**Kick-off: turbidity analyzer flow cell with probe**

Waterworks and process plants that use our controller need a flow cell with a probe. It must show the cloudiness of a running sample, and operators must be able to clean and calibrate it themselves.

**Measurement**
- 0 to 1,000 NTU and 0 to 50 NTU, by the infrared 90-degree method of ISO 7027.
- The controller gives 24 V and 100 mA on average. It reads two 4 to 20 mA signals into 250 ohms.

**Sample**
- 0.2 to 0.5 l/min at 10 to 40 °C, throttled upstream. The outlet runs free to a drain.
- Air bubbles of 0.1 mm and larger must be gone before the measuring point.
- If the flow stops, the optics stay at least 20 mm under water.

**Operation**
- Operators shut off the sample and flush out sediment at the cell.
- They take out the optics for cleaning without tools and without opening pipework.

**Installation**
- Upright on a panel up to 6 mm thick, fixed from the front with 1/4-20 screws.
- Inlet, outlet and drain take 3/8 in tube. Customers stock 1/4 NPT fittings, so keep to that thread.
- Room: 150 mm wide, 105 mm out from the panel, 360 mm high without the cable. The space above is free for service.
- Under 2.5 kg dry, because one person holds it against the panel while fixing it.

**Business**
- 200 a year. Works cost up to $400 without the controller, and no more than $5,000 for tooling.
- We have our own milling, turning, sheet-metal and electronics benches. Regular suppliers cover moulding, casting, welding, plating, circuit boards, glass and pipe fittings.

## Design

## What the sample demands

At most 0.5 l/min arrives, which is 8,330 mm³/s. By Stokes' law a 0.1 mm bubble in water at 10 °C rises at 9,810 × 0.1² / (18 × 1.31) = 4.2 mm/s. To let it escape, the cell needs at least 8,330 / 4.2 = 2,000 mm² of free surface ahead of the optics.

The outlet runs free, so the cell bears only the head of its own water. The largest hand load is on the probe's clamp, for which I take 5 Nm.

## Getting rid of bubbles

| Question | Options | Choice and reason |
|---|---|---|
| Bubble removal | probe well alone; separate tower; trough in the block | Trough. The gap round the probe has only 415 mm², so water rises there at 20 mm/s and carries bubbles along. A tower needs a 50 mm bore, a second fixing and two more joints. |
| Optics | windows in the cell wall; hanging probe | Probe. It lifts out for cleaning, and the pipework stays shut. |
| Holding the probe | set screw; slit ring and nut | Ring. A screw point would dent the plastic barrel at one spot. |
| Block material | stainless steel; PVC | PVC. The same block in steel would weigh over 8 kg. |

The block is 133 × 76 × 136 mm, with a lip 1.5 mm high at the back. Water rises from the inlet into an open trough that runs round a baffle and ends in a deep bay. Trough and bay offer about 2,400 mm², so the water needs only 3.5 mm/s of bubble rise. The bay's floor lies 28 mm below the spill edge, and the water is drawn from there, away from the surface.

A low cross passage leads to the sump under the well. The water rises through the probe's slot and the gap round the barrel, and spills at 108 mm above the block's underside. The highest edge of the slot is at 70 mm, so 38 mm of water stands over it when the flow stops. The trough's floor, at 103 mm, stays wet too, so the sample does not fall after the trap.

The spillway is drilled 35° from vertical through the open mouth of the well and needs no plug. Only the cross passage, drilled from the left face, has to be closed. A notch vents the well to the bay. An overflow notch in the left wall has its sill at 123 mm, below the holder's seat at 127.5 mm.

## Three valves in 133 mm

The drain port lies under the well and empties well, bay and trough. Bought PVC ball valves hang on 1/4 NPT nipples and carry connectors for 3/8 in tube.

Set square, the shut drain lever would end 0.25 mm from the inlet valve's body. The drain valve is therefore turned 27° on its nipple. Its lever then clears the inlet lever by about 7 mm, and its hub clears the shut outlet lever by about 2.5 mm.

## Seeing scatter and no bubbles

The head has a slot 10 mm wide. An infrared LED of 860 nm shines across it, through upright windows, onto a reference photodiode. The measuring photodiode looks down from above at 90° to the beam. Its window lies in a roof that slopes 25°, so bubbles slide off.

The slope bends the line of sight about 6°, in the plane square to the beam, so the 90° remains. The detector's bore is set 1 mm off centre to meet the beam.

That bore is 3.2 mm wide and leaves 12 mm between window and lens. It limits the view to 15° each side in air and 11° in water. Counting the glass as water, the view reaches 1.6 + 15 × tan 11° = 4.5 mm from the middle at the slot's mouth, and the walls stand at 5 mm. The detector sees neither walls nor lit windows, only the dark sump.

The board chops the LED, holds the transmitted light steady and subtracts the dark reading. LED ageing then affects the signal little. Black resin fills the probe against water and stray light.

## Setting the depth by hand

The probe slides through a holder, a slit PTFE ring and a nut. The nut's 45° cone closes the ring on the barrel. With 5 Nm on an M52 × 2 thread the axial force is about 5 / (0.2 × 0.052) = 480 N. At a friction of 0.05 the ring holds some 20 N, against a probe weight below 3 N. When the cone first touches, 2.5 mm remain between flange and holder, so the force goes through the ring.

The holder stands loose in a recess. Operators lift it out with the probe and tighten the nut in their hands, one hand on the knurl.

## Making 200 a year without moulds

A mould for the block alone would exceed the tooling limit. Everything we make is therefore cut from stock bar, tube and sheet, apart from the board.

| Piece | Material | Process | What it asks of the shape |
|---|---|---|---|
| Body | grey PVC | milled, drilled, ports tapped | round pocket corners, straight passages |
| Lid | grey PVC | milled from 6.35 mm sheet | one thickness, rebate open at both ends |
| Holder | grey PVC | turned, threaded, knurl cut | relief behind the thread |
| Probe nut | grey PVC | turned, threaded, flats milled | relief under the flange |
| Clamp ring | PTFE | turned from tube, slit | lands, no knife edges |
| Probe head | black PVC | turned, milled, drilled | one beam bore through both legs |
| Barrel | white PVC | tube, turned and bored | sockets with 0.1 mm play for cement |
| Cap | black PVC | turned, tapped | round |
| Passage plug, two head plugs | PVC | turned | chamfered lead-in |
| Board | FR4 | two copper layers, assembled | 26 mm wide, to enter the 31 mm bore |

Bought parts are the valves, nipples, connectors, cable gland, cable, glass windows, LED, photodiodes, resin and screws.

## Order of assembly

1. Cement the passage plug into the body.
2. Screw in nipples, valves and connectors with PTFE tape.
3. Solder wires to LED and photodiodes and thread them through the head. Bond windows, LED and photodiodes in with epoxy, then cement the head plugs.
4. Solder wires and cable to the loose board, screw it to the head and adjust it in a standard.
5. Slide barrel and cap down the cable and cement them. Pour the resin through the cap, then fit the gland.
6. Screw the body to the panel.
7. Stand holder, ring and nut in the recess. Insert the probe, lift the set out to adjust the depth and tighten the nut, and put it back.
8. Lower the lid, passing the cable through its gap.

## Check against the brief

| Target | Verdict |
|---|---|
| 0 to 1,000 and 0 to 50 NTU | to be tested |
| ISO 7027 | 90° and 860 nm met by design; the beam is not: the standard allows no divergence and 1.5° of convergence, and a bare LED behind flat glass spreads more. The head needs a collimating lens before release, which isn't in the model yet; then the beam is to be tested |
| 24 V, 100 mA average | met by estimate: 1.9 W / 24 V = 79 mA; peaks of about 100 mA while the LED is lit, to be tested |
| Two 4 to 20 mA signals into 250 ohms | provided; to be tested |
| 0.2 to 0.5 l/min at 10 to 40 °C | to be tested; running level estimated at 115 mm |
| Bubbles of 0.1 mm | to be tested; on paper 3.5 mm/s is needed and 4.2 available at 10 °C, if the flow through the trough is even |
| Optics 20 mm under water | met at the drawn depth, 38 mm; 33 mm if the inlet line drains back. Clamped over 13 mm higher, the slot's top edge would miss it, so the barrel must get a depth mark or stop |
| Shut off and flush at the cell | shut-off met, inlet valve; lever force to be tested, and whether 0.5 l/min through the open drain clears sediment from the flat floors of trough and well |
| Cleaning without tools | met, holder and probe lift out |
| Calibration by operators | to be tested; a standard is poured into the shut cell |
| Panel of 6 mm | met: screws stand 13 mm out, leaving 7 mm for a captive nut, which the installer supplies |
| 3/8 in tube, 1/4 NPT | met: bought connectors; ports drilled 11.1 mm for a taper tap |
| 150 × 105 × 360 mm | met: 133 × 92 × 326 mm, levers included |
| Under 2.5 kg | met, about 2.0 kg |
| $400 and $5,000 | not costed; stock PVC, no moulds and bought fittings serve them, but both sums must be worked out before release |

Another weak spot I don't accept: the overflow is not piped, and if the outlet is shut before the inlet, or its line blocks, water runs down the outside and onto the floor, where someone can slip. Before release, the overflow must get a spout and a tube of its own to the drain, within the 17 mm of width left beside the block. The model doesn't have the spout and tube yet; it still shows only the open notch.

Weak spots I accept:
- Only weight holds the holder. A pull of 4 N on the cable is enough to lift it out with the probe.
- The potted probe cannot be repaired and is changed whole.
- The lid has a web only 5.5 mm wide in front of its hole.
- Between a screw pocket and the trough's floor there are 3.5 mm of PVC.

design.py (build123d, millimetres) builds the pieces and their assembly, and ends with product, the parts list, where each made piece names the folder of its shop programs. Its other words: bodies: what moves as one, the first standing still; joins: how the copies of a body hold; joints: a tree, each at 0 in the pose drawn; after: joints that move first; holds_by: the pair that keeps a setting, or hand, or load; stops: copies that meet at the end of a range; cables: drawn only; order: each copy with the way it comes from, and how far; show: about six seconds of the product at work; stands: false if it is held, hung or bolted down; mounted: what a wall, door or bench holds; comes_out: pulls right out; hosted: borne by the machine named in part_of; part_of: the larger machine; in_place: wound, tied or threaded where it sits; yearly: how many are made in a year; spec: the ratings, loads, sizes and flows of such a product.

FILE: design.py
"""Turbidity flow cell: a vented PVC block with three valved lines, and a 90 degree scatter probe that hangs in its well."""
from math import cos, pi, radians, sin, tan

from build123d import *


# Body: x from its left face, y from its front, z from its underside
BODY_W, BODY_D, BODY_H, BODY_R = 133, 76, 136, 19
LIP_W, LIP_H = 3, 1.5
WELL = (76, BODY_D / 2)
INLET, OUTLET = (39.5, 12.5), (120.5, BODY_D / 2)
SCREWS = [(12.5, 91.5), (120.5, 110.5), (12.5, 12.5), (104.5, 12.5)]  # x, z
SCREW_HOLE, POCKET_W, POCKET_DEPTH = 7, 16, 6.5
WELL_D, WELL_DEPTH, RECESS_D, RECESS_DEPTH = 44.5, 90, 64, 8.5
WALL, TROUGH_W, TROUGH_END, TROUGH_DEPTH = 4, 18, 49, 33  # bubble trough
BAFFLE_X, BAFFLE_R, LOBE_R = 19, 12, 8.5  # the wall that the trough runs round
DOWNCOMER, BAY_W, BAY_DEPTH, PASSAGE_D = (31.5, BODY_D / 2), 19, 56, 14.5
CROSS_Z, SUMP_D, SUMP_Z, PLUG_D, PLUG_L, PLUG_EDGE = 29.5, 16, 22, 16, 22, 0.3
RISER_D, OUTLET_TOP = 10.5, 92
SPILL_D, SPILL_L, SPILL_Z, SPILL_ANGLE = 10, 50, 85, 35  # its lip, at 108, keeps the trough's floor under water
VENT_W, VENT_DEPTH = 12, 10
OVERFLOW_W, OVERFLOW_DEPTH = 26, 13  # open emergency relief of the vented cell, below vent and holder
PIPE_D, NPT_PITCH, NPT_DRILL = 13.7, 1.411, 11.1  # 1/4-18 NPT to ASME B1.20.1: pipe, pitch and tap drill
NPT_D = 13.3  # the 1:16 taper, which stops and seals the taped fittings, is drawn plain at its mean major diameter
PORT_THREAD, PORT_DEPTH = 15, 19
CEMENT, EPOXY = 0.1, 0.2  # play of cemented and of bonded seats

# Lid
LID_T, LID_PLAY, LID_HOLE = 6.35, 0.2, 65
LID_RELIEF_D, LID_RELIEF_H, LID_RELIEF_SHIFT = 67, 4.5, 1.5  # lets the lid tip without catching the knurl
LID_GAP = 10  # lets the cable out when the lid is lifted

# Probe clamp
HOLDER_D, HOLDER_H, HOLDER_EDGE = 63.5, 24, 0.5
HOLDER_FLOOR, CLAMP_BORE = 7.5, 38.5
SEAT_D, SEAT_DEPTH = 48.4, 1  # centres the ring while the probe is out
CLAMP_THREAD, CLAMP_PITCH, RELIEF_W = 52, 2, 4  # M52 x 2
RELIEF_D, NECK_D = 52.5, 49  # thread reliefs in holder and nut
NUT_AF, NUT_D, NUT_FLANGE, NUT_H = 54, 60.5, 5, 21
KNURL_STARTS, KNURL_PITCH, KNURL_DEPTH, KNURL_ROOT, KNURL_ANGLE = 60, 6, 0.6, 0.4, 120  # cut diamond knurl, pitch along the axis
RING_D, RING_H, RING_LAND, RING_TOP_D, NUT_CONE_D = 48, 6, 2, 40, 44  # 45 degree cones
RING_BORE, RING_EDGE, RING_SLIT = 38.2, 0.3, 2

# Probe: z from the underside of its head
PROBE_D, BARREL_L, CAP_H, CAP_R, PROBE_Z = 38.1, 125.5, 13, 6, 48
BARREL_BORE, SOCKET_D, SOCKET_L, SPIGOT_L, LEAD_IN = 31, 33, 12.5, 12, 0.5
HEAD_H, HEAD_EDGE, SLOT_W, SLOT_H, ROOF_ANGLE = 24, 1, 10, 13, 25  # the slot's roof slopes, and sheds bubbles
WINDOW_D, BEAM_WINDOW_D, WINDOW_T = 5, 3, 2
DIODE_D, DIODE_L, FLANGE_D, FLANGE_T = 3, 5.2, 3.8, 1
LEAD_W, LEAD_PITCH, LEAD_L, LEAD_BEND, LEAD_RISE = 0.5, 2.54, 6, 2, 3.3
BEAM_Z, BEAM_SEAT, LEAD_ROOM_D = 7.5, 11.5, 8
EYE_PLUG_D, EYE_PLUG_Y, EYE_PLUG_T = 10, 15, 3.3
DETECTOR_X, DETECTOR_Z, DETECTOR_ROOM_D = -1, 31, 6  # the sloping window bends its sight onto the beam
WIRE_HOLE_Y, WIRE_HOLE_Z = 12.7, 10.5
TONGUE_D, TONGUE_H, TONGUE_Y, TONGUE_GAP, PILOT_D = 29, 13, 5, 6, 2.3  # carries the board
BOARD_W, BOARD_L, BOARD_T, BOARD_Z, BOARD_HOLE = 26, 99, 1.6, 37, 3.2
BOARD_SCREW_X, BOARD_SCREW_Y, PAD_PITCH, OPTIC_PAD_X, OPTIC_PAD_Y, CABLE_PAD_Y = 7, 5.5, 3.6, 8, 15.5, 95.5
BOARD_SCREWS = [(side * BOARD_SCREW_X, BOARD_SCREW_Y) for side in (-1, 1)]
DETECTOR_PADS, REFERENCE_PADS, LED_PADS = [[(k * OPTIC_PAD_X + side * PAD_PITCH / 2, OPTIC_PAD_Y) for side in (-1, 1)] for k in (-1, 0, 1)]
CABLE_PADS = [(PAD_PITCH * (k - 1.5), CABLE_PAD_Y) for k in range(4)]  # V+, V-, low range, high range
PARTS_Y, PARTS_H = 19, 2  # where the parts begin on the board, and their height
JACKET_END, POTTING_TOP = 144, 152  # the cable's jacket ends in the resin
GLAND_THREAD, GLAND_PITCH, GLAND_L = 20, 1.5, 9  # M20 x 1.5 cable gland
GLAND_AF, GLAND_CORNERS, GLAND_D, GLAND_HEX, GLAND_NUT_Z, GLAND_H, CABLE_D = 24, 27, 23.5, 5.5, 6.5, 22, 5
GLAND_TURN, GLAND_NUT_TURN = 20, 30
CABLE_RUN = [(-13, 228, 125), (-36, 240, 180), (-55, 218, 252), (-72, 135, 253), (-114, 89, 197), (-163, 84, 180)]  # x, z, heading

# Bought fittings
SCREW_D, SCREW_L, SCREW_PITCH, SCREW_HEAD_D, SCREW_HEAD_H = 6.35, 82.55, 1.27, 12, 4.4  # 1/4-20 UNC
NIPPLE_L, NIPPLE_BORE, NIPPLE_THREAD, NIPPLE_IN = 38.1, 7.7, 15, 12.7  # schedule 80
VALVE_L, VALVE_D, VALVE_MID_L, VALVE_END_D, VALVE_BORE = 46, 22.5, 34, 19, 6.4
BOSS_D, BOSS_L, HUB_D, HUB_END, LEVER_L, LEVER_W = 17.5, 15, 9, 28.5, 25, 10.5
LEVER_ROOT_T, LEVER_TIP_T, STOP_D, STOP_DEPTH, LUG_W, LUG_H, DRAIN_TURN = 5.6, 3, 13, 1.5, 2.4, 1.5, 27
BALL_D, STEM_D, VALVE_PORT = 13, 6, 15
FITTING_AF, FITTING_HEX, FITTING_NUT_Z, FITTING_L, FITTING_GAP = 20.6, 8, 13.5, 31.5, 3.5
FITTING_CORNERS, FITTING_NECK, FITTING_COLLAR, FITTING_CORE, RIB_D, RIB_W = 24, 16, 2.5, 19.5, 22.5, 2.4
FITTING_THREAD, TUBE_D, TUBE_DEPTH = 14, 9.53, 19  # 1/4 NPT to 3/8 in tube

# Heights that follow
VALVE_DROP = NIPPLE_L - 2 * NIPPLE_IN + VALVE_L / 2
FITTING_DROP = VALVE_DROP + VALVE_L / 2 + FITTING_GAP
BASE = FITTING_DROP + FITTING_L
HOLDER_Z = BASE + BODY_H - RECESS_DEPTH
HEAD_GAP = PROBE_Z - (BODY_H - WELL_DEPTH)
RING_Z = HOLDER_FLOOR - SEAT_DEPTH
NUT_RISE = RING_Z + RING_LAND + (RING_D - NUT_CONE_D) / 2
SPIGOT_D, SPIGOT_TOP = SOCKET_D - CEMENT, HEAD_H + SPIGOT_L
WINDOW_SEAT_D, OPTIC_BORE = WINDOW_D + EPOXY, BEAM_WINDOW_D + EPOXY
CAP_Z = HEAD_H + BARREL_L

# Places in the probe; the LED is in the front leg of the head
ROOF = Location((0, 0, SLOT_H), (0, -ROOF_ANGLE, 0))
LEGS = [Location((0, 0, BEAM_Z), (90, turn, 0)) for turn in (0, 180)]
LED, REFERENCE = [leg * Location((0, 0, BEAM_SEAT + FLANGE_T), (0, 180, 0)) for leg in LEGS]
DETECTOR = Location((DETECTOR_X, 0, DETECTOR_Z + FLANGE_T), (180, 0, 0))
BOARD = Location((0, TONGUE_Y, BOARD_Z), (90, 0, 0))
SCREWS_IN_BOARD = [BOARD * Pos(x, y, BOARD_T) for x, y in BOARD_SCREWS]

UP = (Align.CENTER, Align.CENTER, Align.MIN)
DOWN = (Align.CENTER, Align.CENTER, Align.MAX)


def half_section(*points):
    """The half section of a round piece, from (diameter, z) corners."""
    with BuildSketch(Plane.XZ) as section:
        Polygon(*[(d / 2, z) for d, z in points], align=None)
    return section.sketch


def plan():
    """Outline of body and lid."""
    with BuildSketch() as outline:
        Rectangle(BODY_W, BODY_D, align=Align.MIN)
        fillet(outline.vertices().group_by(Axis.Y)[0], BODY_R)
    return outline.sketch


def trough():
    """The open channel that leads from the inlet riser round the baffle, while bubbles escape."""
    front, back = WALL + TROUGH_W, BODY_D - WALL - TROUGH_W
    corners = {(WALL, WALL): BODY_R - WALL, (TROUGH_END, WALL): LOBE_R, (TROUGH_END, front): LOBE_R,
               (BAFFLE_X, front): BAFFLE_R, (BAFFLE_X, back): 1, (TROUGH_END, back): LOBE_R,
               (TROUGH_END, BODY_D - WALL): LOBE_R, (WALL, BODY_D - WALL): BODY_R - WALL}
    with BuildSketch() as channel:
        Polygon(*corners, align=None)
        for corner, radius in corners.items():
            fillet(channel.vertices().sort_by_distance(corner)[0], radius)
    return channel.sketch


def bay():
    """The deep end of the trough; the downcomer draws from its floor, far below the bubbles on the surface."""
    with BuildSketch() as floor:
        with BuildLine():
            way = Line(DOWNCOMER, (DOWNCOMER[0], BODY_D - WALL - BAFFLE_R))
        SlotArc(way, BAY_W)
    return floor.sketch


def make_body():
    top = Plane.XY.offset(BODY_H)
    with BuildPart() as body:
        extrude(plan(), BODY_H)
        with Locations((0, BODY_D - LIP_W, BODY_H)):
            Box(BODY_W, LIP_W, LIP_H, align=Align.MIN)
        # Probe well, and the sump from its floor to the drain
        with Locations((*WELL, BODY_H)):
            CounterBoreHole(WELL_D / 2, RECESS_D / 2, RECESS_DEPTH, WELL_DEPTH)
            Cylinder(SUMP_D / 2, BODY_H - SUMP_Z, align=DOWN, mode=Mode.SUBTRACT)
        # Bubble trap with its vent and overflow
        for shape, depth in ((trough(), TROUGH_DEPTH), (bay(), BAY_DEPTH)):
            with BuildSketch(top):
                add(shape)
            extrude(amount=-depth, mode=Mode.SUBTRACT)
        with Locations((*DOWNCOMER, BODY_H)):
            Cylinder(PASSAGE_D / 2, BODY_H - CROSS_Z, align=DOWN, mode=Mode.SUBTRACT)
            Box(WELL[0] - DOWNCOMER[0], VENT_W, VENT_DEPTH, align=(Align.MIN, Align.CENTER, Align.MAX), mode=Mode.SUBTRACT)
        with Locations((0, BODY_D / 2, BODY_H)):
            Box(4 * WALL, OVERFLOW_W, OVERFLOW_DEPTH, align=DOWN, mode=Mode.SUBTRACT)
        # Cross passage and the seat of its plug
        for d, depth in ((PASSAGE_D, WELL[0]), (PLUG_D, PLUG_L)):
            with BuildSketch(Plane.YZ):
                with Locations((WELL[1], CROSS_Z)):
                    Circle(d / 2)
            extrude(amount=depth, mode=Mode.SUBTRACT)
        # Ports, inlet riser, outlet and the sloping spillway
        with Locations(INLET, WELL, OUTLET):
            Cylinder(NPT_D / 2, PORT_THREAD, align=UP, mode=Mode.SUBTRACT)
            Cylinder(NPT_DRILL / 2, PORT_DEPTH, align=UP, mode=Mode.SUBTRACT)
        for port, d, height in ((INLET, RISER_D, BODY_H), (WELL, NPT_DRILL, SUMP_Z), (OUTLET, RISER_D, OUTLET_TOP)):
            with Locations(port):
                Cylinder(d / 2, height, align=UP, mode=Mode.SUBTRACT)
        with Locations(Location((*OUTLET, SPILL_Z), (0, -SPILL_ANGLE, 0))):
            Cylinder(SPILL_D / 2, SPILL_L, align=UP, mode=Mode.SUBTRACT)
        # Screw pockets run out to the nearer side
        with BuildSketch(Plane.XZ):
            for x, z in SCREWS:
                SlotCenterPoint((0 if x < BODY_W / 2 else BODY_W, z), (x, z), POCKET_W)
        extrude(amount=-POCKET_DEPTH, mode=Mode.SUBTRACT)
        with Locations(Plane.XZ), Locations(*SCREWS):
            Hole(SCREW_HOLE / 2)
    return body.part


def make_passage_plug():
    with BuildPart() as plug:
        Cylinder((PLUG_D - CEMENT) / 2, PLUG_L, align=UP)
        chamfer(plug.edges().sort_by(Axis.Z)[-1], PLUG_EDGE)
    return plug.part


def lid_plan():
    with BuildSketch() as outline:
        add(plan())
        with Locations(WELL):
            Circle(LID_HOLE / 2, mode=Mode.SUBTRACT)
            Rectangle(LID_GAP, BODY_D, align=(Align.CENTER, Align.MIN), mode=Mode.SUBTRACT)
    return outline.sketch


def make_lid():
    with BuildPart() as lid:
        extrude(lid_plan(), LID_T)
        with Locations((0, BODY_D - LIP_W - LID_PLAY)):
            Box(BODY_W, LIP_W + LID_PLAY, LIP_H + LID_PLAY, align=Align.MIN, mode=Mode.SUBTRACT)
        # The relief lies toward the back, and leaves the web in front of the hole whole
        with Locations(WELL), Locations((0, LID_RELIEF_SHIFT)):
            Cylinder(LID_RELIEF_D / 2, LID_RELIEF_H, align=UP, mode=Mode.SUBTRACT)
    return lid.part


def knurl_diamond():
    """One tooth of the knurl, standing on the x axis, its foot a little inside the root circle."""
    root = HOLDER_D / 2 - KNURL_DEPTH
    with BuildPart() as diamond:
        for rise in (-0.08, KNURL_DEPTH + 0.1):
            high = (KNURL_PITCH - KNURL_ROOT) / 2 - rise * tan(radians(KNURL_ANGLE / 2))
            wide = high / KNURL_PITCH * 2 * pi * root / KNURL_STARTS
            with BuildSketch(Plane.YZ.offset(root + rise)):
                Polygon((wide, 0), (0, high), (-wide, 0), (0, -high))
        loft(ruled=True)
    return diamond.part


def make_holder():
    root, relief_top, mouth = HOLDER_D - 2 * KNURL_DEPTH, HOLDER_FLOOR + RELIEF_W, CLAMP_THREAD + 2 * LEAD_IN
    diamond = knurl_diamond()
    rows = [Location((0, 0, k * KNURL_PITCH / 2), (0, 0, (k + 1) * 180 / KNURL_STARTS)) for k in range(2 * HOLDER_H // KNURL_PITCH + 1)]
    with BuildPart() as holder:
        Cylinder(root / 2, HOLDER_H, align=UP)
        with PolarLocations(0, KNURL_STARTS), Locations(*rows):
            add(diamond)
        revolve(half_section((CLAMP_BORE, 0), (HOLDER_D - 2 * HOLDER_EDGE, 0), (HOLDER_D, HOLDER_EDGE),
                             (HOLDER_D, HOLDER_H - HOLDER_EDGE), (HOLDER_D - 2 * HOLDER_EDGE, HOLDER_H), (mouth, HOLDER_H),
                             (CLAMP_THREAD, HOLDER_H - LEAD_IN), (CLAMP_THREAD, relief_top), (RELIEF_D, relief_top),
                             (RELIEF_D, HOLDER_FLOOR), (SEAT_D, HOLDER_FLOOR), (SEAT_D, RING_Z), (CLAMP_BORE, RING_Z)), mode=Mode.INTERSECT)
    return holder.part


def make_clamp_ring():  # slit, so that the nut's cone closes it on the barrel
    with BuildPart() as ring:
        revolve(half_section((RING_BORE, 0), (RING_D, 0), (RING_D, RING_LAND), (RING_TOP_D, RING_H),
                             (RING_BORE + 2 * RING_EDGE, RING_H), (RING_BORE, RING_H - RING_EDGE)))
        Box(RING_D, RING_SLIT, RING_H, align=(Align.MIN, Align.CENTER, Align.MIN), mode=Mode.SUBTRACT)
    return ring.part


def make_probe_nut():
    under, start = NUT_H - NUT_FLANGE, (CLAMP_THREAD - NECK_D) / 2
    with BuildPart() as nut:
        revolve(half_section((NUT_CONE_D, 0), (NECK_D, 0), (CLAMP_THREAD, start), (CLAMP_THREAD, under - RELIEF_W),
                             (NECK_D, under - RELIEF_W), (NECK_D, under), (NUT_D, under), (NUT_D, NUT_H),
                             (CLAMP_BORE, NUT_H), (CLAMP_BORE, (NUT_CONE_D - CLAMP_BORE) / 2)))
        with BuildSketch():
            RegularPolygon(NUT_AF / 2, 6, major_radius=False)
        extrude(amount=NUT_H, mode=Mode.INTERSECT)
    return nut.part


def make_probe_barrel():
    with BuildPart() as barrel:
        Cylinder(PROBE_D / 2, BARREL_L, align=UP)
        Hole(BARREL_BORE / 2)
        with Locations((0, 0, 0), (0, 0, BARREL_L - SOCKET_L)):
            Cylinder(SOCKET_D / 2, SOCKET_L, align=UP, mode=Mode.SUBTRACT)
    return barrel.part


def make_probe_cap():
    with BuildPart() as cap:
        Cylinder(PROBE_D / 2, CAP_H, align=UP)
        fillet(cap.edges().sort_by(Axis.Z)[-1], CAP_R)
        Cylinder(SPIGOT_D / 2, SPIGOT_L, align=DOWN)
        chamfer(cap.edges().sort_by(Axis.Z)[0], LEAD_IN)
        Hole(GLAND_THREAD / 2)
    return cap.part


def wiring_rooms():
    """The rooms behind LED and photodiodes, and the holes that lead their wires up to the board."""
    with BuildPart() as rooms:
        with Locations(*LEGS), Locations((0, 0, BEAM_SEAT)):
            Cylinder(LEAD_ROOM_D / 2, EYE_PLUG_Y - BEAM_SEAT, align=UP)
        with Locations((0, 0, WIRE_HOLE_Z)), GridLocations(0, 2 * WIRE_HOLE_Y, 1, 2):
            Cylinder(OPTIC_BORE / 2, SPIGOT_TOP - WIRE_HOLE_Z, align=UP)
        with Locations((DETECTOR_X, 0, DETECTOR_Z)):
            Cylinder(DETECTOR_ROOM_D / 2, SPIGOT_TOP - DETECTOR_Z, align=UP)
    return rooms.part


def make_probe_head():
    top = SPIGOT_TOP + TONGUE_H
    with BuildPart() as head:
        revolve(half_section((0, 0), (PROBE_D - 2 * HEAD_EDGE, 0), (PROBE_D, HEAD_EDGE), (PROBE_D, HEAD_H), (SPIGOT_D, HEAD_H),
                             (SPIGOT_D, SPIGOT_TOP - LEAD_IN), (SPIGOT_D - 2 * LEAD_IN, SPIGOT_TOP),
                             (TONGUE_D, SPIGOT_TOP), (TONGUE_D, top), (0, top)))
        # Slot, with the detector's window flush in its roof
        with Locations(ROOF):
            Box(2 * PROBE_D, SLOT_W, HEAD_H, align=DOWN, mode=Mode.SUBTRACT)
            Cylinder(WINDOW_SEAT_D / 2, WINDOW_T, align=UP, mode=Mode.SUBTRACT)
        # The detector looks down a long black bore, past both walls of the slot, into the dark sump
        with Locations((DETECTOR_X, 0, SLOT_H)):
            Cylinder(OPTIC_BORE / 2, DETECTOR_Z - SLOT_H, align=UP, mode=Mode.SUBTRACT)
        # The beam crosses the slot from leg to leg, between upright windows
        with Locations(*LEGS):
            Cylinder(OPTIC_BORE / 2, BEAM_SEAT, align=UP, mode=Mode.SUBTRACT)
            with Locations((0, 0, EYE_PLUG_Y)):
                Cylinder(EYE_PLUG_D / 2, PROBE_D, align=UP, mode=Mode.SUBTRACT)
        add(wiring_rooms(), mode=Mode.SUBTRACT)
        # Tongue for the board, with a gap for the wires of the back leg
        with Locations((0, TONGUE_Y, SPIGOT_TOP)):
            Box(PROBE_D, PROBE_D, TONGUE_H, align=(Align.CENTER, Align.MAX, Align.MIN), mode=Mode.SUBTRACT)
            Box(TONGUE_GAP, PROBE_D, TONGUE_H, align=UP, mode=Mode.SUBTRACT)
        with Locations(*SCREWS_IN_BOARD):
            Hole(PILOT_D / 2)
    return head.part


def make_head_plug():
    with BuildPart() as plug:
        Cylinder((EYE_PLUG_D - CEMENT) / 2, EYE_PLUG_T, align=UP)
        chamfer(plug.edges().sort_by(Axis.Z)[-1], PLUG_EDGE)
    return plug.part


def make_board():
    with BuildPart() as board:
        Box(BOARD_W, BOARD_L, BOARD_T, align=(Align.CENTER, Align.MIN, Align.MIN))
        with Locations(*BOARD_SCREWS):
            Hole(BOARD_HOLE / 2)
    return board.part


def make_window():
    with BuildPart() as window:
        Cylinder(WINDOW_D / 2, WINDOW_T, align=UP)
    return window.part


def make_beam_window():
    with BuildPart() as window:
        Cylinder(BEAM_WINDOW_D / 2, WINDOW_T, align=UP)
    return window.part


def diode_package(bent):
    """Case and leads of LED and photodiodes; bent leads take their wires on the upright, well away from the case."""
    with BuildPart() as diode:
        Cylinder(FLANGE_D / 2, FLANGE_T, align=UP)
        Cylinder(DIODE_D / 2, DIODE_L - DIODE_D / 2, align=UP)
        with Locations((0, 0, DIODE_L - DIODE_D / 2)):
            Sphere(DIODE_D / 2)
        with GridLocations(LEAD_PITCH, 0, 2, 1):
            Box(LEAD_W, LEAD_W, LEAD_BEND if bent else LEAD_L, align=DOWN)
            if bent:
                with Locations((0, (LEAD_RISE - LEAD_W / 2) / 2, -LEAD_BEND)):
                    Box(LEAD_W, LEAD_RISE + LEAD_W / 2, LEAD_W)
    return diode.part


def make_led():
    return diode_package(bent=True)


def make_reference_photodiode():
    return diode_package(bent=True)


def make_photodiode():
    return diode_package(bent=False)


def make_board_screw():
    with BuildPart() as screw:
        revolve(half_section((0, -9.5), (0.6, -9.5), (2.9, -7.2), (2.9, 0), (5.5, 0), (5.5, 1.4), (3.6, 2.4), (0, 2.4)))
    return screw.part

def make_potting():  # black resin fills the probe: it keeps out water, dew and light, and carries the board's heat to the barrel
    top = CAP_Z - SPIGOT_L
    inside = [make_probe_head(), BOARD * make_board(), LED * make_led(), REFERENCE * make_reference_photodiode(),
              DETECTOR * make_photodiode(), *[place * make_board_screw() for place in SCREWS_IN_BOARD]]
    with BuildPart() as potting:
        revolve(half_section((0, SPIGOT_TOP), (BARREL_BORE, SPIGOT_TOP), (BARREL_BORE, top), (GLAND_THREAD, top),
                             (GLAND_THREAD, POTTING_TOP), (0, POTTING_TOP)))
        add(wiring_rooms())
        add(inside, mode=Mode.SUBTRACT)
        # The resin flows round each part on the board; the parts are drawn as one block
        with Locations(BOARD), Locations((0, PARTS_Y, BOARD_T)):
            Box(BOARD_W, BOARD_L - PARTS_Y, PARTS_H, align=(Align.CENTER, Align.MIN, Align.MIN), mode=Mode.SUBTRACT)
    return potting.solids().sort_by(SortBy.VOLUME)[-1]


def make_gland():  # body, insert, sealing washer and cap nut as one
    with BuildPart() as gland:
        revolve(half_section((0, -GLAND_L), (GLAND_THREAD, -GLAND_L), (GLAND_THREAD, GLAND_NUT_Z), (GLAND_D, GLAND_NUT_Z),
                             (GLAND_D, GLAND_H - 1), (GLAND_D - 2, GLAND_H), (0, GLAND_H)))
        for z, turn in ((0, 0), (GLAND_NUT_Z, GLAND_NUT_TURN)):
            with BuildSketch(Plane.XY.offset(z)):
                RegularPolygon(GLAND_AF / 2, 6, major_radius=False, rotation=turn)
                Circle(GLAND_CORNERS / 2, mode=Mode.INTERSECT)
            extrude(amount=GLAND_HEX)
        with Locations((0, 0, GLAND_H)):
            CounterBoreHole(CABLE_D / 2, 5.5, 3)
    return gland.part


def make_mounting_screw():
    with BuildPart() as screw:
        with BuildSketch(Plane.XZ):
            with BuildLine():
                Polyline((0, SCREW_HEAD_H), (0, 0), (SCREW_HEAD_D / 2, 0))
                TangentArc((0, SCREW_HEAD_H), (SCREW_HEAD_D / 2, 0), tangent=(1, 0))
            make_face()
        revolve()
        Cylinder(SCREW_D / 2, SCREW_L, align=DOWN)
        chamfer(screw.edges().sort_by(Axis.Z)[0], 0.6)
        with Locations((0, 0, SCREW_HEAD_H)):
            Box(SCREW_HEAD_D, 1.7, 2.4, align=DOWN, mode=Mode.SUBTRACT)
    return screw.part


def make_nipple():
    with BuildPart() as nipple:
        Cylinder(NPT_D / 2, NIPPLE_L, align=DOWN)
        chamfer(nipple.edges().filter_by(GeomType.CIRCLE), 0.8)
        with Locations((0, 0, -NIPPLE_L / 2)):
            Cylinder(PIPE_D / 2, NIPPLE_L - 2 * NIPPLE_THREAD)
        Hole(NIPPLE_BORE / 2)
    return nipple.part


def make_valve_body():
    with BuildPart() as valve:
        Cylinder(VALVE_D / 2, VALVE_MID_L)
        Cylinder(VALVE_END_D / 2, VALVE_L)
        chamfer(valve.edges().filter_by(GeomType.CIRCLE).group_by(SortBy.RADIUS)[-1], 0.4)
        with PolarLocations(VALVE_END_D / 2, 4):
            Box(LUG_W, LUG_W, VALVE_MID_L + 2 * LUG_H)
        with BuildSketch(Plane.XZ):
            Circle(BOSS_D / 2)
        extrude(amount=BOSS_L)
        # Two quadrants stand in the recess as the lever's stops; it shuts clockwise
        with BuildSketch(Plane.XZ.offset(BOSS_L)):
            Circle(STOP_D / 2)
            with PolarLocations(0, 2, start_angle=90), Locations((LUG_W / 2, LUG_W / 2)):
                Rectangle(STOP_D, STOP_D, align=Align.MIN, mode=Mode.SUBTRACT)
            Circle(HUB_D / 2 + 0.1)
        extrude(amount=-STOP_DEPTH, mode=Mode.SUBTRACT)
        with Locations(Plane.XZ):
            Cylinder(STEM_D / 2, BOSS_L, align=UP, mode=Mode.SUBTRACT)
        Sphere(BALL_D / 2, mode=Mode.SUBTRACT)
        Hole(VALVE_BORE / 2)
        with Locations(Pos(Z=VALVE_L / 2), Location((0, 0, -VALVE_L / 2), (180, 0, 0))):
            CounterSinkHole(NPT_D / 2, NPT_D / 2 + 0.8, VALVE_PORT, 90)
    return valve.part


def make_valve_lever():
    """Ball, stem and lever of the valve; the lever points along the ball's bore."""
    root = BOSS_L - STOP_DEPTH + 0.1
    with BuildPart() as lever:
        Sphere(BALL_D / 2 - 0.05)
        with Locations(Plane.XZ):
            Cylinder(STEM_D / 2 - 0.05, BOSS_L, align=UP)
        Hole(VALVE_BORE / 2)
        with Locations(Plane.XZ.offset(root)):
            Cylinder(HUB_D / 2, HUB_END - root, align=UP)
            Box(LUG_W, STOP_D - 0.8, STOP_DEPTH, align=UP)
        with BuildSketch(Plane.XZ.offset(HUB_END)) as blade:
            Polygon((-LEVER_ROOT_T / 2, 0), (LEVER_ROOT_T / 2, 0), (LEVER_TIP_T / 2, LEVER_L), (-LEVER_TIP_T / 2, LEVER_L), align=None)
            fillet(blade.vertices().group_by(Axis.Y)[-1], 1.2)
        extrude(amount=-LEVER_W)
    return lever.part


def make_connector():  # body, sleeve and nut as one
    face, ribs = FITTING_AF - 0.6, FITTING_NUT_Z + FITTING_COLLAR
    with BuildPart() as connector:
        # Hexagons of body and nut, with chamfered corners
        with BuildSketch():
            RegularPolygon(FITTING_AF / 2, 6, major_radius=False)
        extrude(amount=-ribs)
        revolve(half_section((0, 0), (face, 0), (FITTING_CORNERS, -1), (FITTING_CORNERS, -FITTING_HEX), (FITTING_NECK, -FITTING_HEX),
                             (FITTING_NECK, -FITTING_NUT_Z), (face, -FITTING_NUT_Z), (FITTING_CORNERS, -FITTING_NUT_Z - 1),
                             (FITTING_CORNERS, -FITTING_L), (0, -FITTING_L)), mode=Mode.INTERSECT)
        # Ribbed nut
        with BuildSketch(Plane.XY.offset(-FITTING_L)):
            Circle(FITTING_CORE / 2)
            with PolarLocations(0, 3):
                Rectangle(RIB_D, RIB_W)
        extrude(amount=FITTING_L - ribs)
        Cylinder(NPT_D / 2, FITTING_THREAD, align=UP)
        Hole(VALVE_BORE / 2)
        with Locations((0, 0, -FITTING_L)):
            Cylinder(TUBE_D / 2, TUBE_DEPTH, align=UP, mode=Mode.SUBTRACT)
    return connector.part


# Places in the product
BODY = Pos(0, 0, BASE)
PROBE = Pos(*WELL, BASE + PROBE_Z)
LINES = [BODY * Pos(*port) for port in (INLET, WELL, OUTLET)]
VALVES = [line * Pos(Z=-VALVE_DROP) * turn for line, turn in zip(LINES, (Rot(), Rot(Z=DRAIN_TURN) * Rot(Y=180), Rot(Y=180)))]
LEVERS = [valve * Rot(Y=turn) for valve, turn in zip(VALVES, (0, 90, 0))]

if __name__ == "__main__":
    mounting_screw, nipple, connector = make_mounting_screw(), make_nipple(), make_connector()
    valve_body, valve_lever = make_valve_body(), make_valve_lever()
    beam_window, head_plug, board_screw = make_beam_window(), make_head_plug(), make_board_screw()
    assembly = Compound(children=[
        BODY * make_body(),  # Body-1
        BODY * Location((0, WELL[1], CROSS_Z), (0, 90, 0)) * make_passage_plug(),  # Passage plug-1
        BODY * Pos(Z=BODY_H) * make_lid(),  # Lid-1
        Pos(*WELL, HOLDER_Z) * make_holder(),  # Holder-1
        Pos(*WELL, HOLDER_Z + RING_Z) * make_clamp_ring(),  # Clamp ring-1
        Pos(*WELL, HOLDER_Z + NUT_RISE) * make_probe_nut(),  # Probe nut-1
        PROBE * make_probe_head(),  # Probe head-1
        PROBE * Pos(Z=HEAD_H) * make_probe_barrel(),  # Probe barrel-1
        PROBE * Pos(Z=CAP_Z) * make_probe_cap(),  # Probe cap-1
        PROBE * Location((0, 0, CAP_Z + CAP_H), (0, 0, GLAND_TURN)) * make_gland(),  # Cable gland-1
        PROBE * ROOF * make_window(),  # Window-1
        *[PROBE * leg * Pos(Z=SLOT_W / 2) * beam_window for leg in LEGS],  # Beam window
        PROBE * LED * make_led(),  # LED-1
        PROBE * REFERENCE * make_reference_photodiode(),
        PROBE * DETECTOR * make_photodiode(),
        *[PROBE * leg * Location((0, 0, EYE_PLUG_Y + EYE_PLUG_T), (180, 0, 0)) * head_plug for leg in LEGS],  # Head plug
        PROBE * BOARD * make_board(),  # Board-1
        *[PROBE * place * board_screw for place in SCREWS_IN_BOARD],  # Board screw
        PROBE * make_potting(),  # Potting-1
        *[BODY * Location((x, POCKET_DEPTH, z), (90, 0, 0)) * mounting_screw for x, z in SCREWS],  # Mounting screw
        *[line * Pos(Z=NIPPLE_IN) * nipple for line in LINES],  # Nipple
        *[place * valve_body for place in VALVES],  # Valve body
        *[place * valve_lever for place in LEVERS],  # Valve lever
        *[line * Pos(Z=-FITTING_DROP) * connector for line in LINES],  # Tube connector
    ])


def at(place, *point):
    """A point of a placed piece, in the product."""
    return list((place * Pos(*point)).position)


def thread(male, d, pitch, start, end, x=0, y=0):
    return {"male": male, "d": d, "pitch": pitch, "from": [x, y, start], "to": [x, y, end]}


def wire(d, finish, *stations):
    return {"d": d, "finish": finish, "through": [["probe", point, way] for point, way in stations]}


def copies(name, count):
    return [f"{name}-{k + 1}" for k in range(count)]


ABOVE, BELOW, FRONT, BACK = [0, 0, 1], [0, 0, -1], [0, -1, 0], [0, 1, 0]
GLAND_TOP = CAP_Z + CAP_H + GLAND_H
GREY, BLACK = "#4f5052 plastic", "#262626 plastic"
VALVE = {"bought": "ball valve 1/4 NPT female, PVC with PTFE seats", "material": "PVC", "finish": "#dfe2f2 plastic"}
PHOTODIODE = {"bought": "PIN photodiode 3 mm with lens and daylight filter", "finish": "black plastic", "grams": 0.2}
VALVE_JOINTS = {"inlet": [0, 90], "drain": [-90, 0], "outlet": [0, 90]}
OPTICS = ["Window-1", *copies("Beam window", 2), "LED-1", "Photodiode-1", "Reference photodiode-1"]
MOUTHS = [at(line, 0, 0, 2 - BASE) for line in LINES]

product = {
    "name": "Turbidity flow cell with probe",
    "yearly": 200,
    "part_of": "turbidity analyzer",
    "stands": False,
    "mounted": ["Body-1", *copies("Mounting screw", 4)],
    "pieces": {
        "Body": {"folder": "body", "material": "PVC", "finish": GREY,
                 "threads": [thread(False, NPT_D, NPT_PITCH, 0, PORT_THREAD, *port) for port in (INLET, WELL, OUTLET)]},
        "Passage plug": {"folder": "passage_plug", "material": "PVC", "finish": GREY},
        "Lid": {"folder": "lid", "material": "PVC", "finish": GREY},
        "Holder": {"folder": "holder", "material": "PVC", "finish": GREY,
                   "threads": [thread(False, CLAMP_THREAD, CLAMP_PITCH, HOLDER_FLOOR + RELIEF_W, HOLDER_H)]},
        "Clamp ring": {"folder": "clamp_ring", "material": "PTFE", "finish": "white plastic"},
        "Probe nut": {"folder": "probe_nut", "material": "PVC", "finish": GREY,
                      "threads": [thread(True, CLAMP_THREAD, CLAMP_PITCH, 0, NUT_H - NUT_FLANGE - RELIEF_W)]},
        "Probe head": {"folder": "probe_head", "material": "PVC", "finish": BLACK},
        "Probe barrel": {"folder": "probe_barrel", "material": "PVC", "finish": "#f6f0e6 plastic"},
        "Probe cap": {"folder": "probe_cap", "material": "PVC", "finish": BLACK,
                      "threads": [thread(False, GLAND_THREAD, GLAND_PITCH, -SPIGOT_L, CAP_H)]},
        "Head plug": {"folder": "head_plug", "material": "PVC", "finish": BLACK},
        "Board": {"folder": "board", "material": "FR4", "finish": "green plastic"},  # solder mask
        "Cable gland": {"bought": "nylon cable gland M20x1.5 IP68 with reducing insert for 4 to 9 mm cable", "material": "PA6", "finish": BLACK,
                        "threads": [thread(True, GLAND_THREAD, GLAND_PITCH, 0, -GLAND_L)]},
        "Window": {"bought": "glass window 5 x 2", "material": "glass", "finish": "clear"},
        "Beam window": {"bought": "glass window 3 x 2", "material": "glass", "finish": "clear"},
        "LED": {"bought": "infrared LED 3 mm, 860 nm, narrow beam, 25 mA 0.04 W", "finish": "clear", "grams": 0.2},
        "Photodiode": PHOTODIODE,
        "Reference photodiode": PHOTODIODE,
        "Potting": {"bought": "black polyurethane potting resin", "material": "polyurethane resin", "finish": BLACK, "grams": 105},
        "Board screw": {"bought": "TAPPING 2.9x9.5"},
        "Mounting screw": {"bought": "slotted round head machine screw 1/4-20 x 3 1/4 in", "material": "stainless steel 304",
                           "finish": "stainless steel", "hosted": True, "threads": [thread(True, SCREW_D, SCREW_PITCH, 0, -SCREW_L)]},
        "Nipple": {"bought": "pipe nipple 1/4 NPT x 1 1/2 in, schedule 80", "material": "PVC", "finish": BLACK,
                   "threads": [thread(True, NPT_D, NPT_PITCH, 0, -NIPPLE_THREAD),
                               thread(True, NPT_D, NPT_PITCH, NIPPLE_THREAD - NIPPLE_L, -NIPPLE_L)]},
        "Valve body": {**VALVE, "threads": [thread(False, NPT_D, NPT_PITCH, end * VALVE_L / 2, end * (VALVE_L / 2 - VALVE_PORT)) for end in (1, -1)]},
        "Valve lever": VALVE,
        "Tube connector": {"bought": "compression connector 1/4 NPT to 3/8 in tube", "material": "PP", "finish": BLACK,
                           "threads": [thread(True, NPT_D, NPT_PITCH, 0, FITTING_THREAD)]},
    },
    "bodies": {
        "cell": ["Body-1"],
        "holder": ["Holder-1", "Clamp ring-1"],
        "nut": ["Probe nut-1"],
        "probe": ["Probe barrel-1", "Probe head-1", "Probe cap-1", "Cable gland-1", *OPTICS, "Board-1", "Potting-1",
                  *copies("Head plug", 2), *copies("Board screw", 2)],
        **{f"{name} lever": [lever] for name, lever in zip(VALVE_JOINTS, copies("Valve lever", 3))},
    },
    "joins": [
        ["Lid-1", "Body-1", "rests"],
        ["Passage plug-1", "Body-1", "glue"],
        ["Probe cap-1", "Probe barrel-1", "glue"],
        *[[copy, "Probe head-1", "glue"] for copy in ("Probe barrel-1", *copies("Head plug", 2), *OPTICS)],
        ["Potting-1", "Probe barrel-1", "glue"],
    ],
    "joints": [
        *[{"name": name, "type": "hinge", "on": "cell", "moves": f"{name} lever", "at": at(valve, 0, -BOSS_L, 0),
           "axis": list(valve.y_axis.direction), "range": turn, "holds_by": [f"Valve lever-{k}", f"Valve body-{k}"]}
          for k, (valve, (name, turn)) in enumerate(zip(VALVES, VALVE_JOINTS.items()), 1)],
        # The holder stands in its recess by weight, free to turn; it is lifted out with the probe, and the nut is worked in the hands
        {"name": "lift", "type": "slide", "on": "cell", "moves": "holder", "at": [*WELL, HOLDER_Z], "axis": ABOVE,
         "range": [0, 110], "comes_out": True, "holds_by": "hand"},
        # The nut stands tight at 0; the few degrees that close the slit ring are left out
        {"name": "clamp", "type": "screw", "on": "holder", "moves": "nut", "at": [*WELL, HOLDER_Z + HOLDER_H], "axis": ABOVE,
         "pitch": CLAMP_PITCH, "range": [0, 2520], "comes_out": True},
        {"name": "depth", "type": "slide", "on": "holder", "moves": "probe", "at": [*WELL, HOLDER_Z + HOLDER_FLOOR], "axis": ABOVE,
         "range": [-HEAD_GAP, 130], "comes_out": True, "after": {"clamp": 180}, "holds_by": ["Clamp ring-1", "Probe barrel-1"]},
    ],
    "stops": [
        *[{"joint": name, "at": end, "between": [f"Valve lever-{k}", f"Valve body-{k}"]}
          for k, (name, turn) in enumerate(VALVE_JOINTS.items(), 1) for end in turn],
        {"joint": "lift", "at": 0, "between": ["Holder-1", "Body-1"]},
        {"joint": "depth", "at": -HEAD_GAP, "between": ["Probe head-1", "Body-1"]},
    ],
    "cables": [
        # Four-core cable; it runs on to the controller's terminals, and is cut short here
        wire(CABLE_D, "#e6d817 plastic", (at(PROBE, 0, 0, JACKET_END), ABOVE), (at(PROBE, 0, 0, GLAND_TOP), ABOVE),
             *[(at(PROBE, x, 0, z), [cos(radians(heading)), 0, sin(radians(heading))]) for x, z, heading in CABLE_RUN]),
        # Its cores, then the wires of detector, LED and reference, all soldered through the board
        *[wire(1, f"{colour} plastic", (at(PROBE, pad[0] / PAD_PITCH, 0, JACKET_END), BELOW), (at(PROBE * BOARD, *pad, BOARD_T), BACK))
          for colour, pad in zip(("red", "black", "green", "white"), CABLE_PADS)],
        *[wire(0.8, f"{colour} plastic", (at(PROBE * DETECTOR, side * LEAD_PITCH / 2, 0, -LEAD_L / 2), ABOVE),
               (at(PROBE, DETECTOR_X + side * LEAD_PITCH / 2, -1, SPIGOT_TOP + 10), ABOVE), (at(PROBE * BOARD, *pad, BOARD_T), BACK))
          for colour, side, pad in zip(("white", "blue"), (-1, 1), DETECTOR_PADS)],
        *[wire(0.8, f"{colour} plastic", (at(PROBE, side * LEAD_PITCH / 2, leg * (BEAM_SEAT + FLANGE_T + LEAD_BEND), BEAM_Z + 1), ABOVE),
               *[(at(PROBE, side * 0.5, leg * WIRE_HOLE_Y, z), ABOVE) for z in (SLOT_H, SPIGOT_TOP + 4)], (at(PROBE * BOARD, *pad, face), way))
          for leg, pads, face, way in ((-1, LED_PADS, BOARD_T, BACK), (1, REFERENCE_PADS, 0, FRONT))
          for colour, side, pad in zip(("black", "red"), (-1, 1), pads)],
    ],
    "order": [
        {"put": ["Body-1"]},
        {"put": ["Passage plug-1"], "from": [-1, 0, 0], "travel": 30},
        {"put": copies("Nipple", 3), "from": BELOW, "travel": 20},
        # Each valve is screwed on with all levers along their pipes, and the drain is shut afterwards
        *[{"put": [f"Valve body-{k}", f"Valve lever-{k}"], "from": BELOW, "travel": 60} for k in (2, 1, 3)],
        {"put": copies("Tube connector", 3), "from": BELOW, "travel": 20},
        {"put": copies("Mounting screw", 4), "from": FRONT, "travel": 95},
        {"put": ["Holder-1"], "from": ABOVE, "travel": 20},
        {"put": ["Clamp ring-1"], "from": ABOVE, "travel": 25},
        {"put": ["Probe nut-1"], "from": ABOVE, "travel": 20},
        {"group": "probe", "steps": [
            {"put": ["Probe head-1"]},
            {"put": ["Window-1"], "from": list(-ROOF.z_axis.direction), "travel": 25},
            # The beam windows are set flush against a gauge in the slot
            {"put": ["Beam window-1"], "from": FRONT, "travel": 20},
            {"put": ["Beam window-2"], "from": BACK, "travel": 20},
            {"put": ["LED-1"], "from": FRONT, "travel": 20},
            {"put": ["Reference photodiode-1"], "from": BACK, "travel": 20},
            {"put": ["Photodiode-1"], "from": ABOVE, "travel": 30},
            {"put": ["Head plug-1"], "from": FRONT, "travel": 10},
            {"put": ["Head plug-2"], "from": BACK, "travel": 10},
            # Wires and cable are soldered to the loose board; barrel, cap and gland later slide down the cable
            {"put": ["Board-1"], "from": ABOVE, "travel": 20},
            {"put": copies("Board screw", 2), "from": FRONT, "travel": 35},
            {"put": ["Probe barrel-1"], "from": ABOVE, "travel": 125},
            {"put": ["Probe cap-1"], "from": ABOVE, "travel": 20},
            # Once the cement has dried out, the resin is poured through the cap under vacuum
            {"put": ["Potting-1"], "in_place": "poured"},
            {"put": ["Cable gland-1"], "from": ABOVE, "travel": 15}]},
        {"put": ["@probe"], "from": ABOVE, "travel": 120},
        {"put": ["Lid-1"], "from": ABOVE, "travel": 105},
    ],
    "show": [
        {"light": True, "seconds": 0.5},
        {"move": {"inlet": 90, "outlet": 90}, "seconds": 0.7},
        {"move": {"drain": -90}, "seconds": 0.7},
        {"move": {"clamp": 180}, "seconds": 0.6},
        {"move": {"depth": 128}, "seconds": 1.1},
        {"move": {"depth": 0}, "seconds": 1.1},
        {"move": {"clamp": 0}, "seconds": 0.6},
        {"move": {"drain": 0}, "seconds": 0.5},
        {"move": {"inlet": 0, "outlet": 0}, "seconds": 0.6},
    ],
    "spec": {
        "volts": 24, "watts": 1.9, "grams": 2000,
        "loads": [*[{"joint": name, "newtons": 30} for name in VALVE_JOINTS], {"joint": "clamp", "newton_metres": 5}],
        "mates": [["Body-1", "1/4 NPT"], ["Probe cap-1", "M20x1.5"]],
        # The cell is vented under its lid, and bears only the head of its own water: the inlet is throttled to 0.5 l/min, and shut first
        "flows": [
            {"of": "water", "bar": 0.02, "in": MOUTHS[0], "out": MOUTHS[2], "open": {"inlet": 0, "outlet": 0}, "shut": {"inlet": 90}, "bore": 6},
            {"of": "water", "bar": 0.02, "in": MOUTHS[0], "out": MOUTHS[1], "open": {"drain": -90}, "shut": {"drain": 0}, "bore": 6},
        ],
    },
}
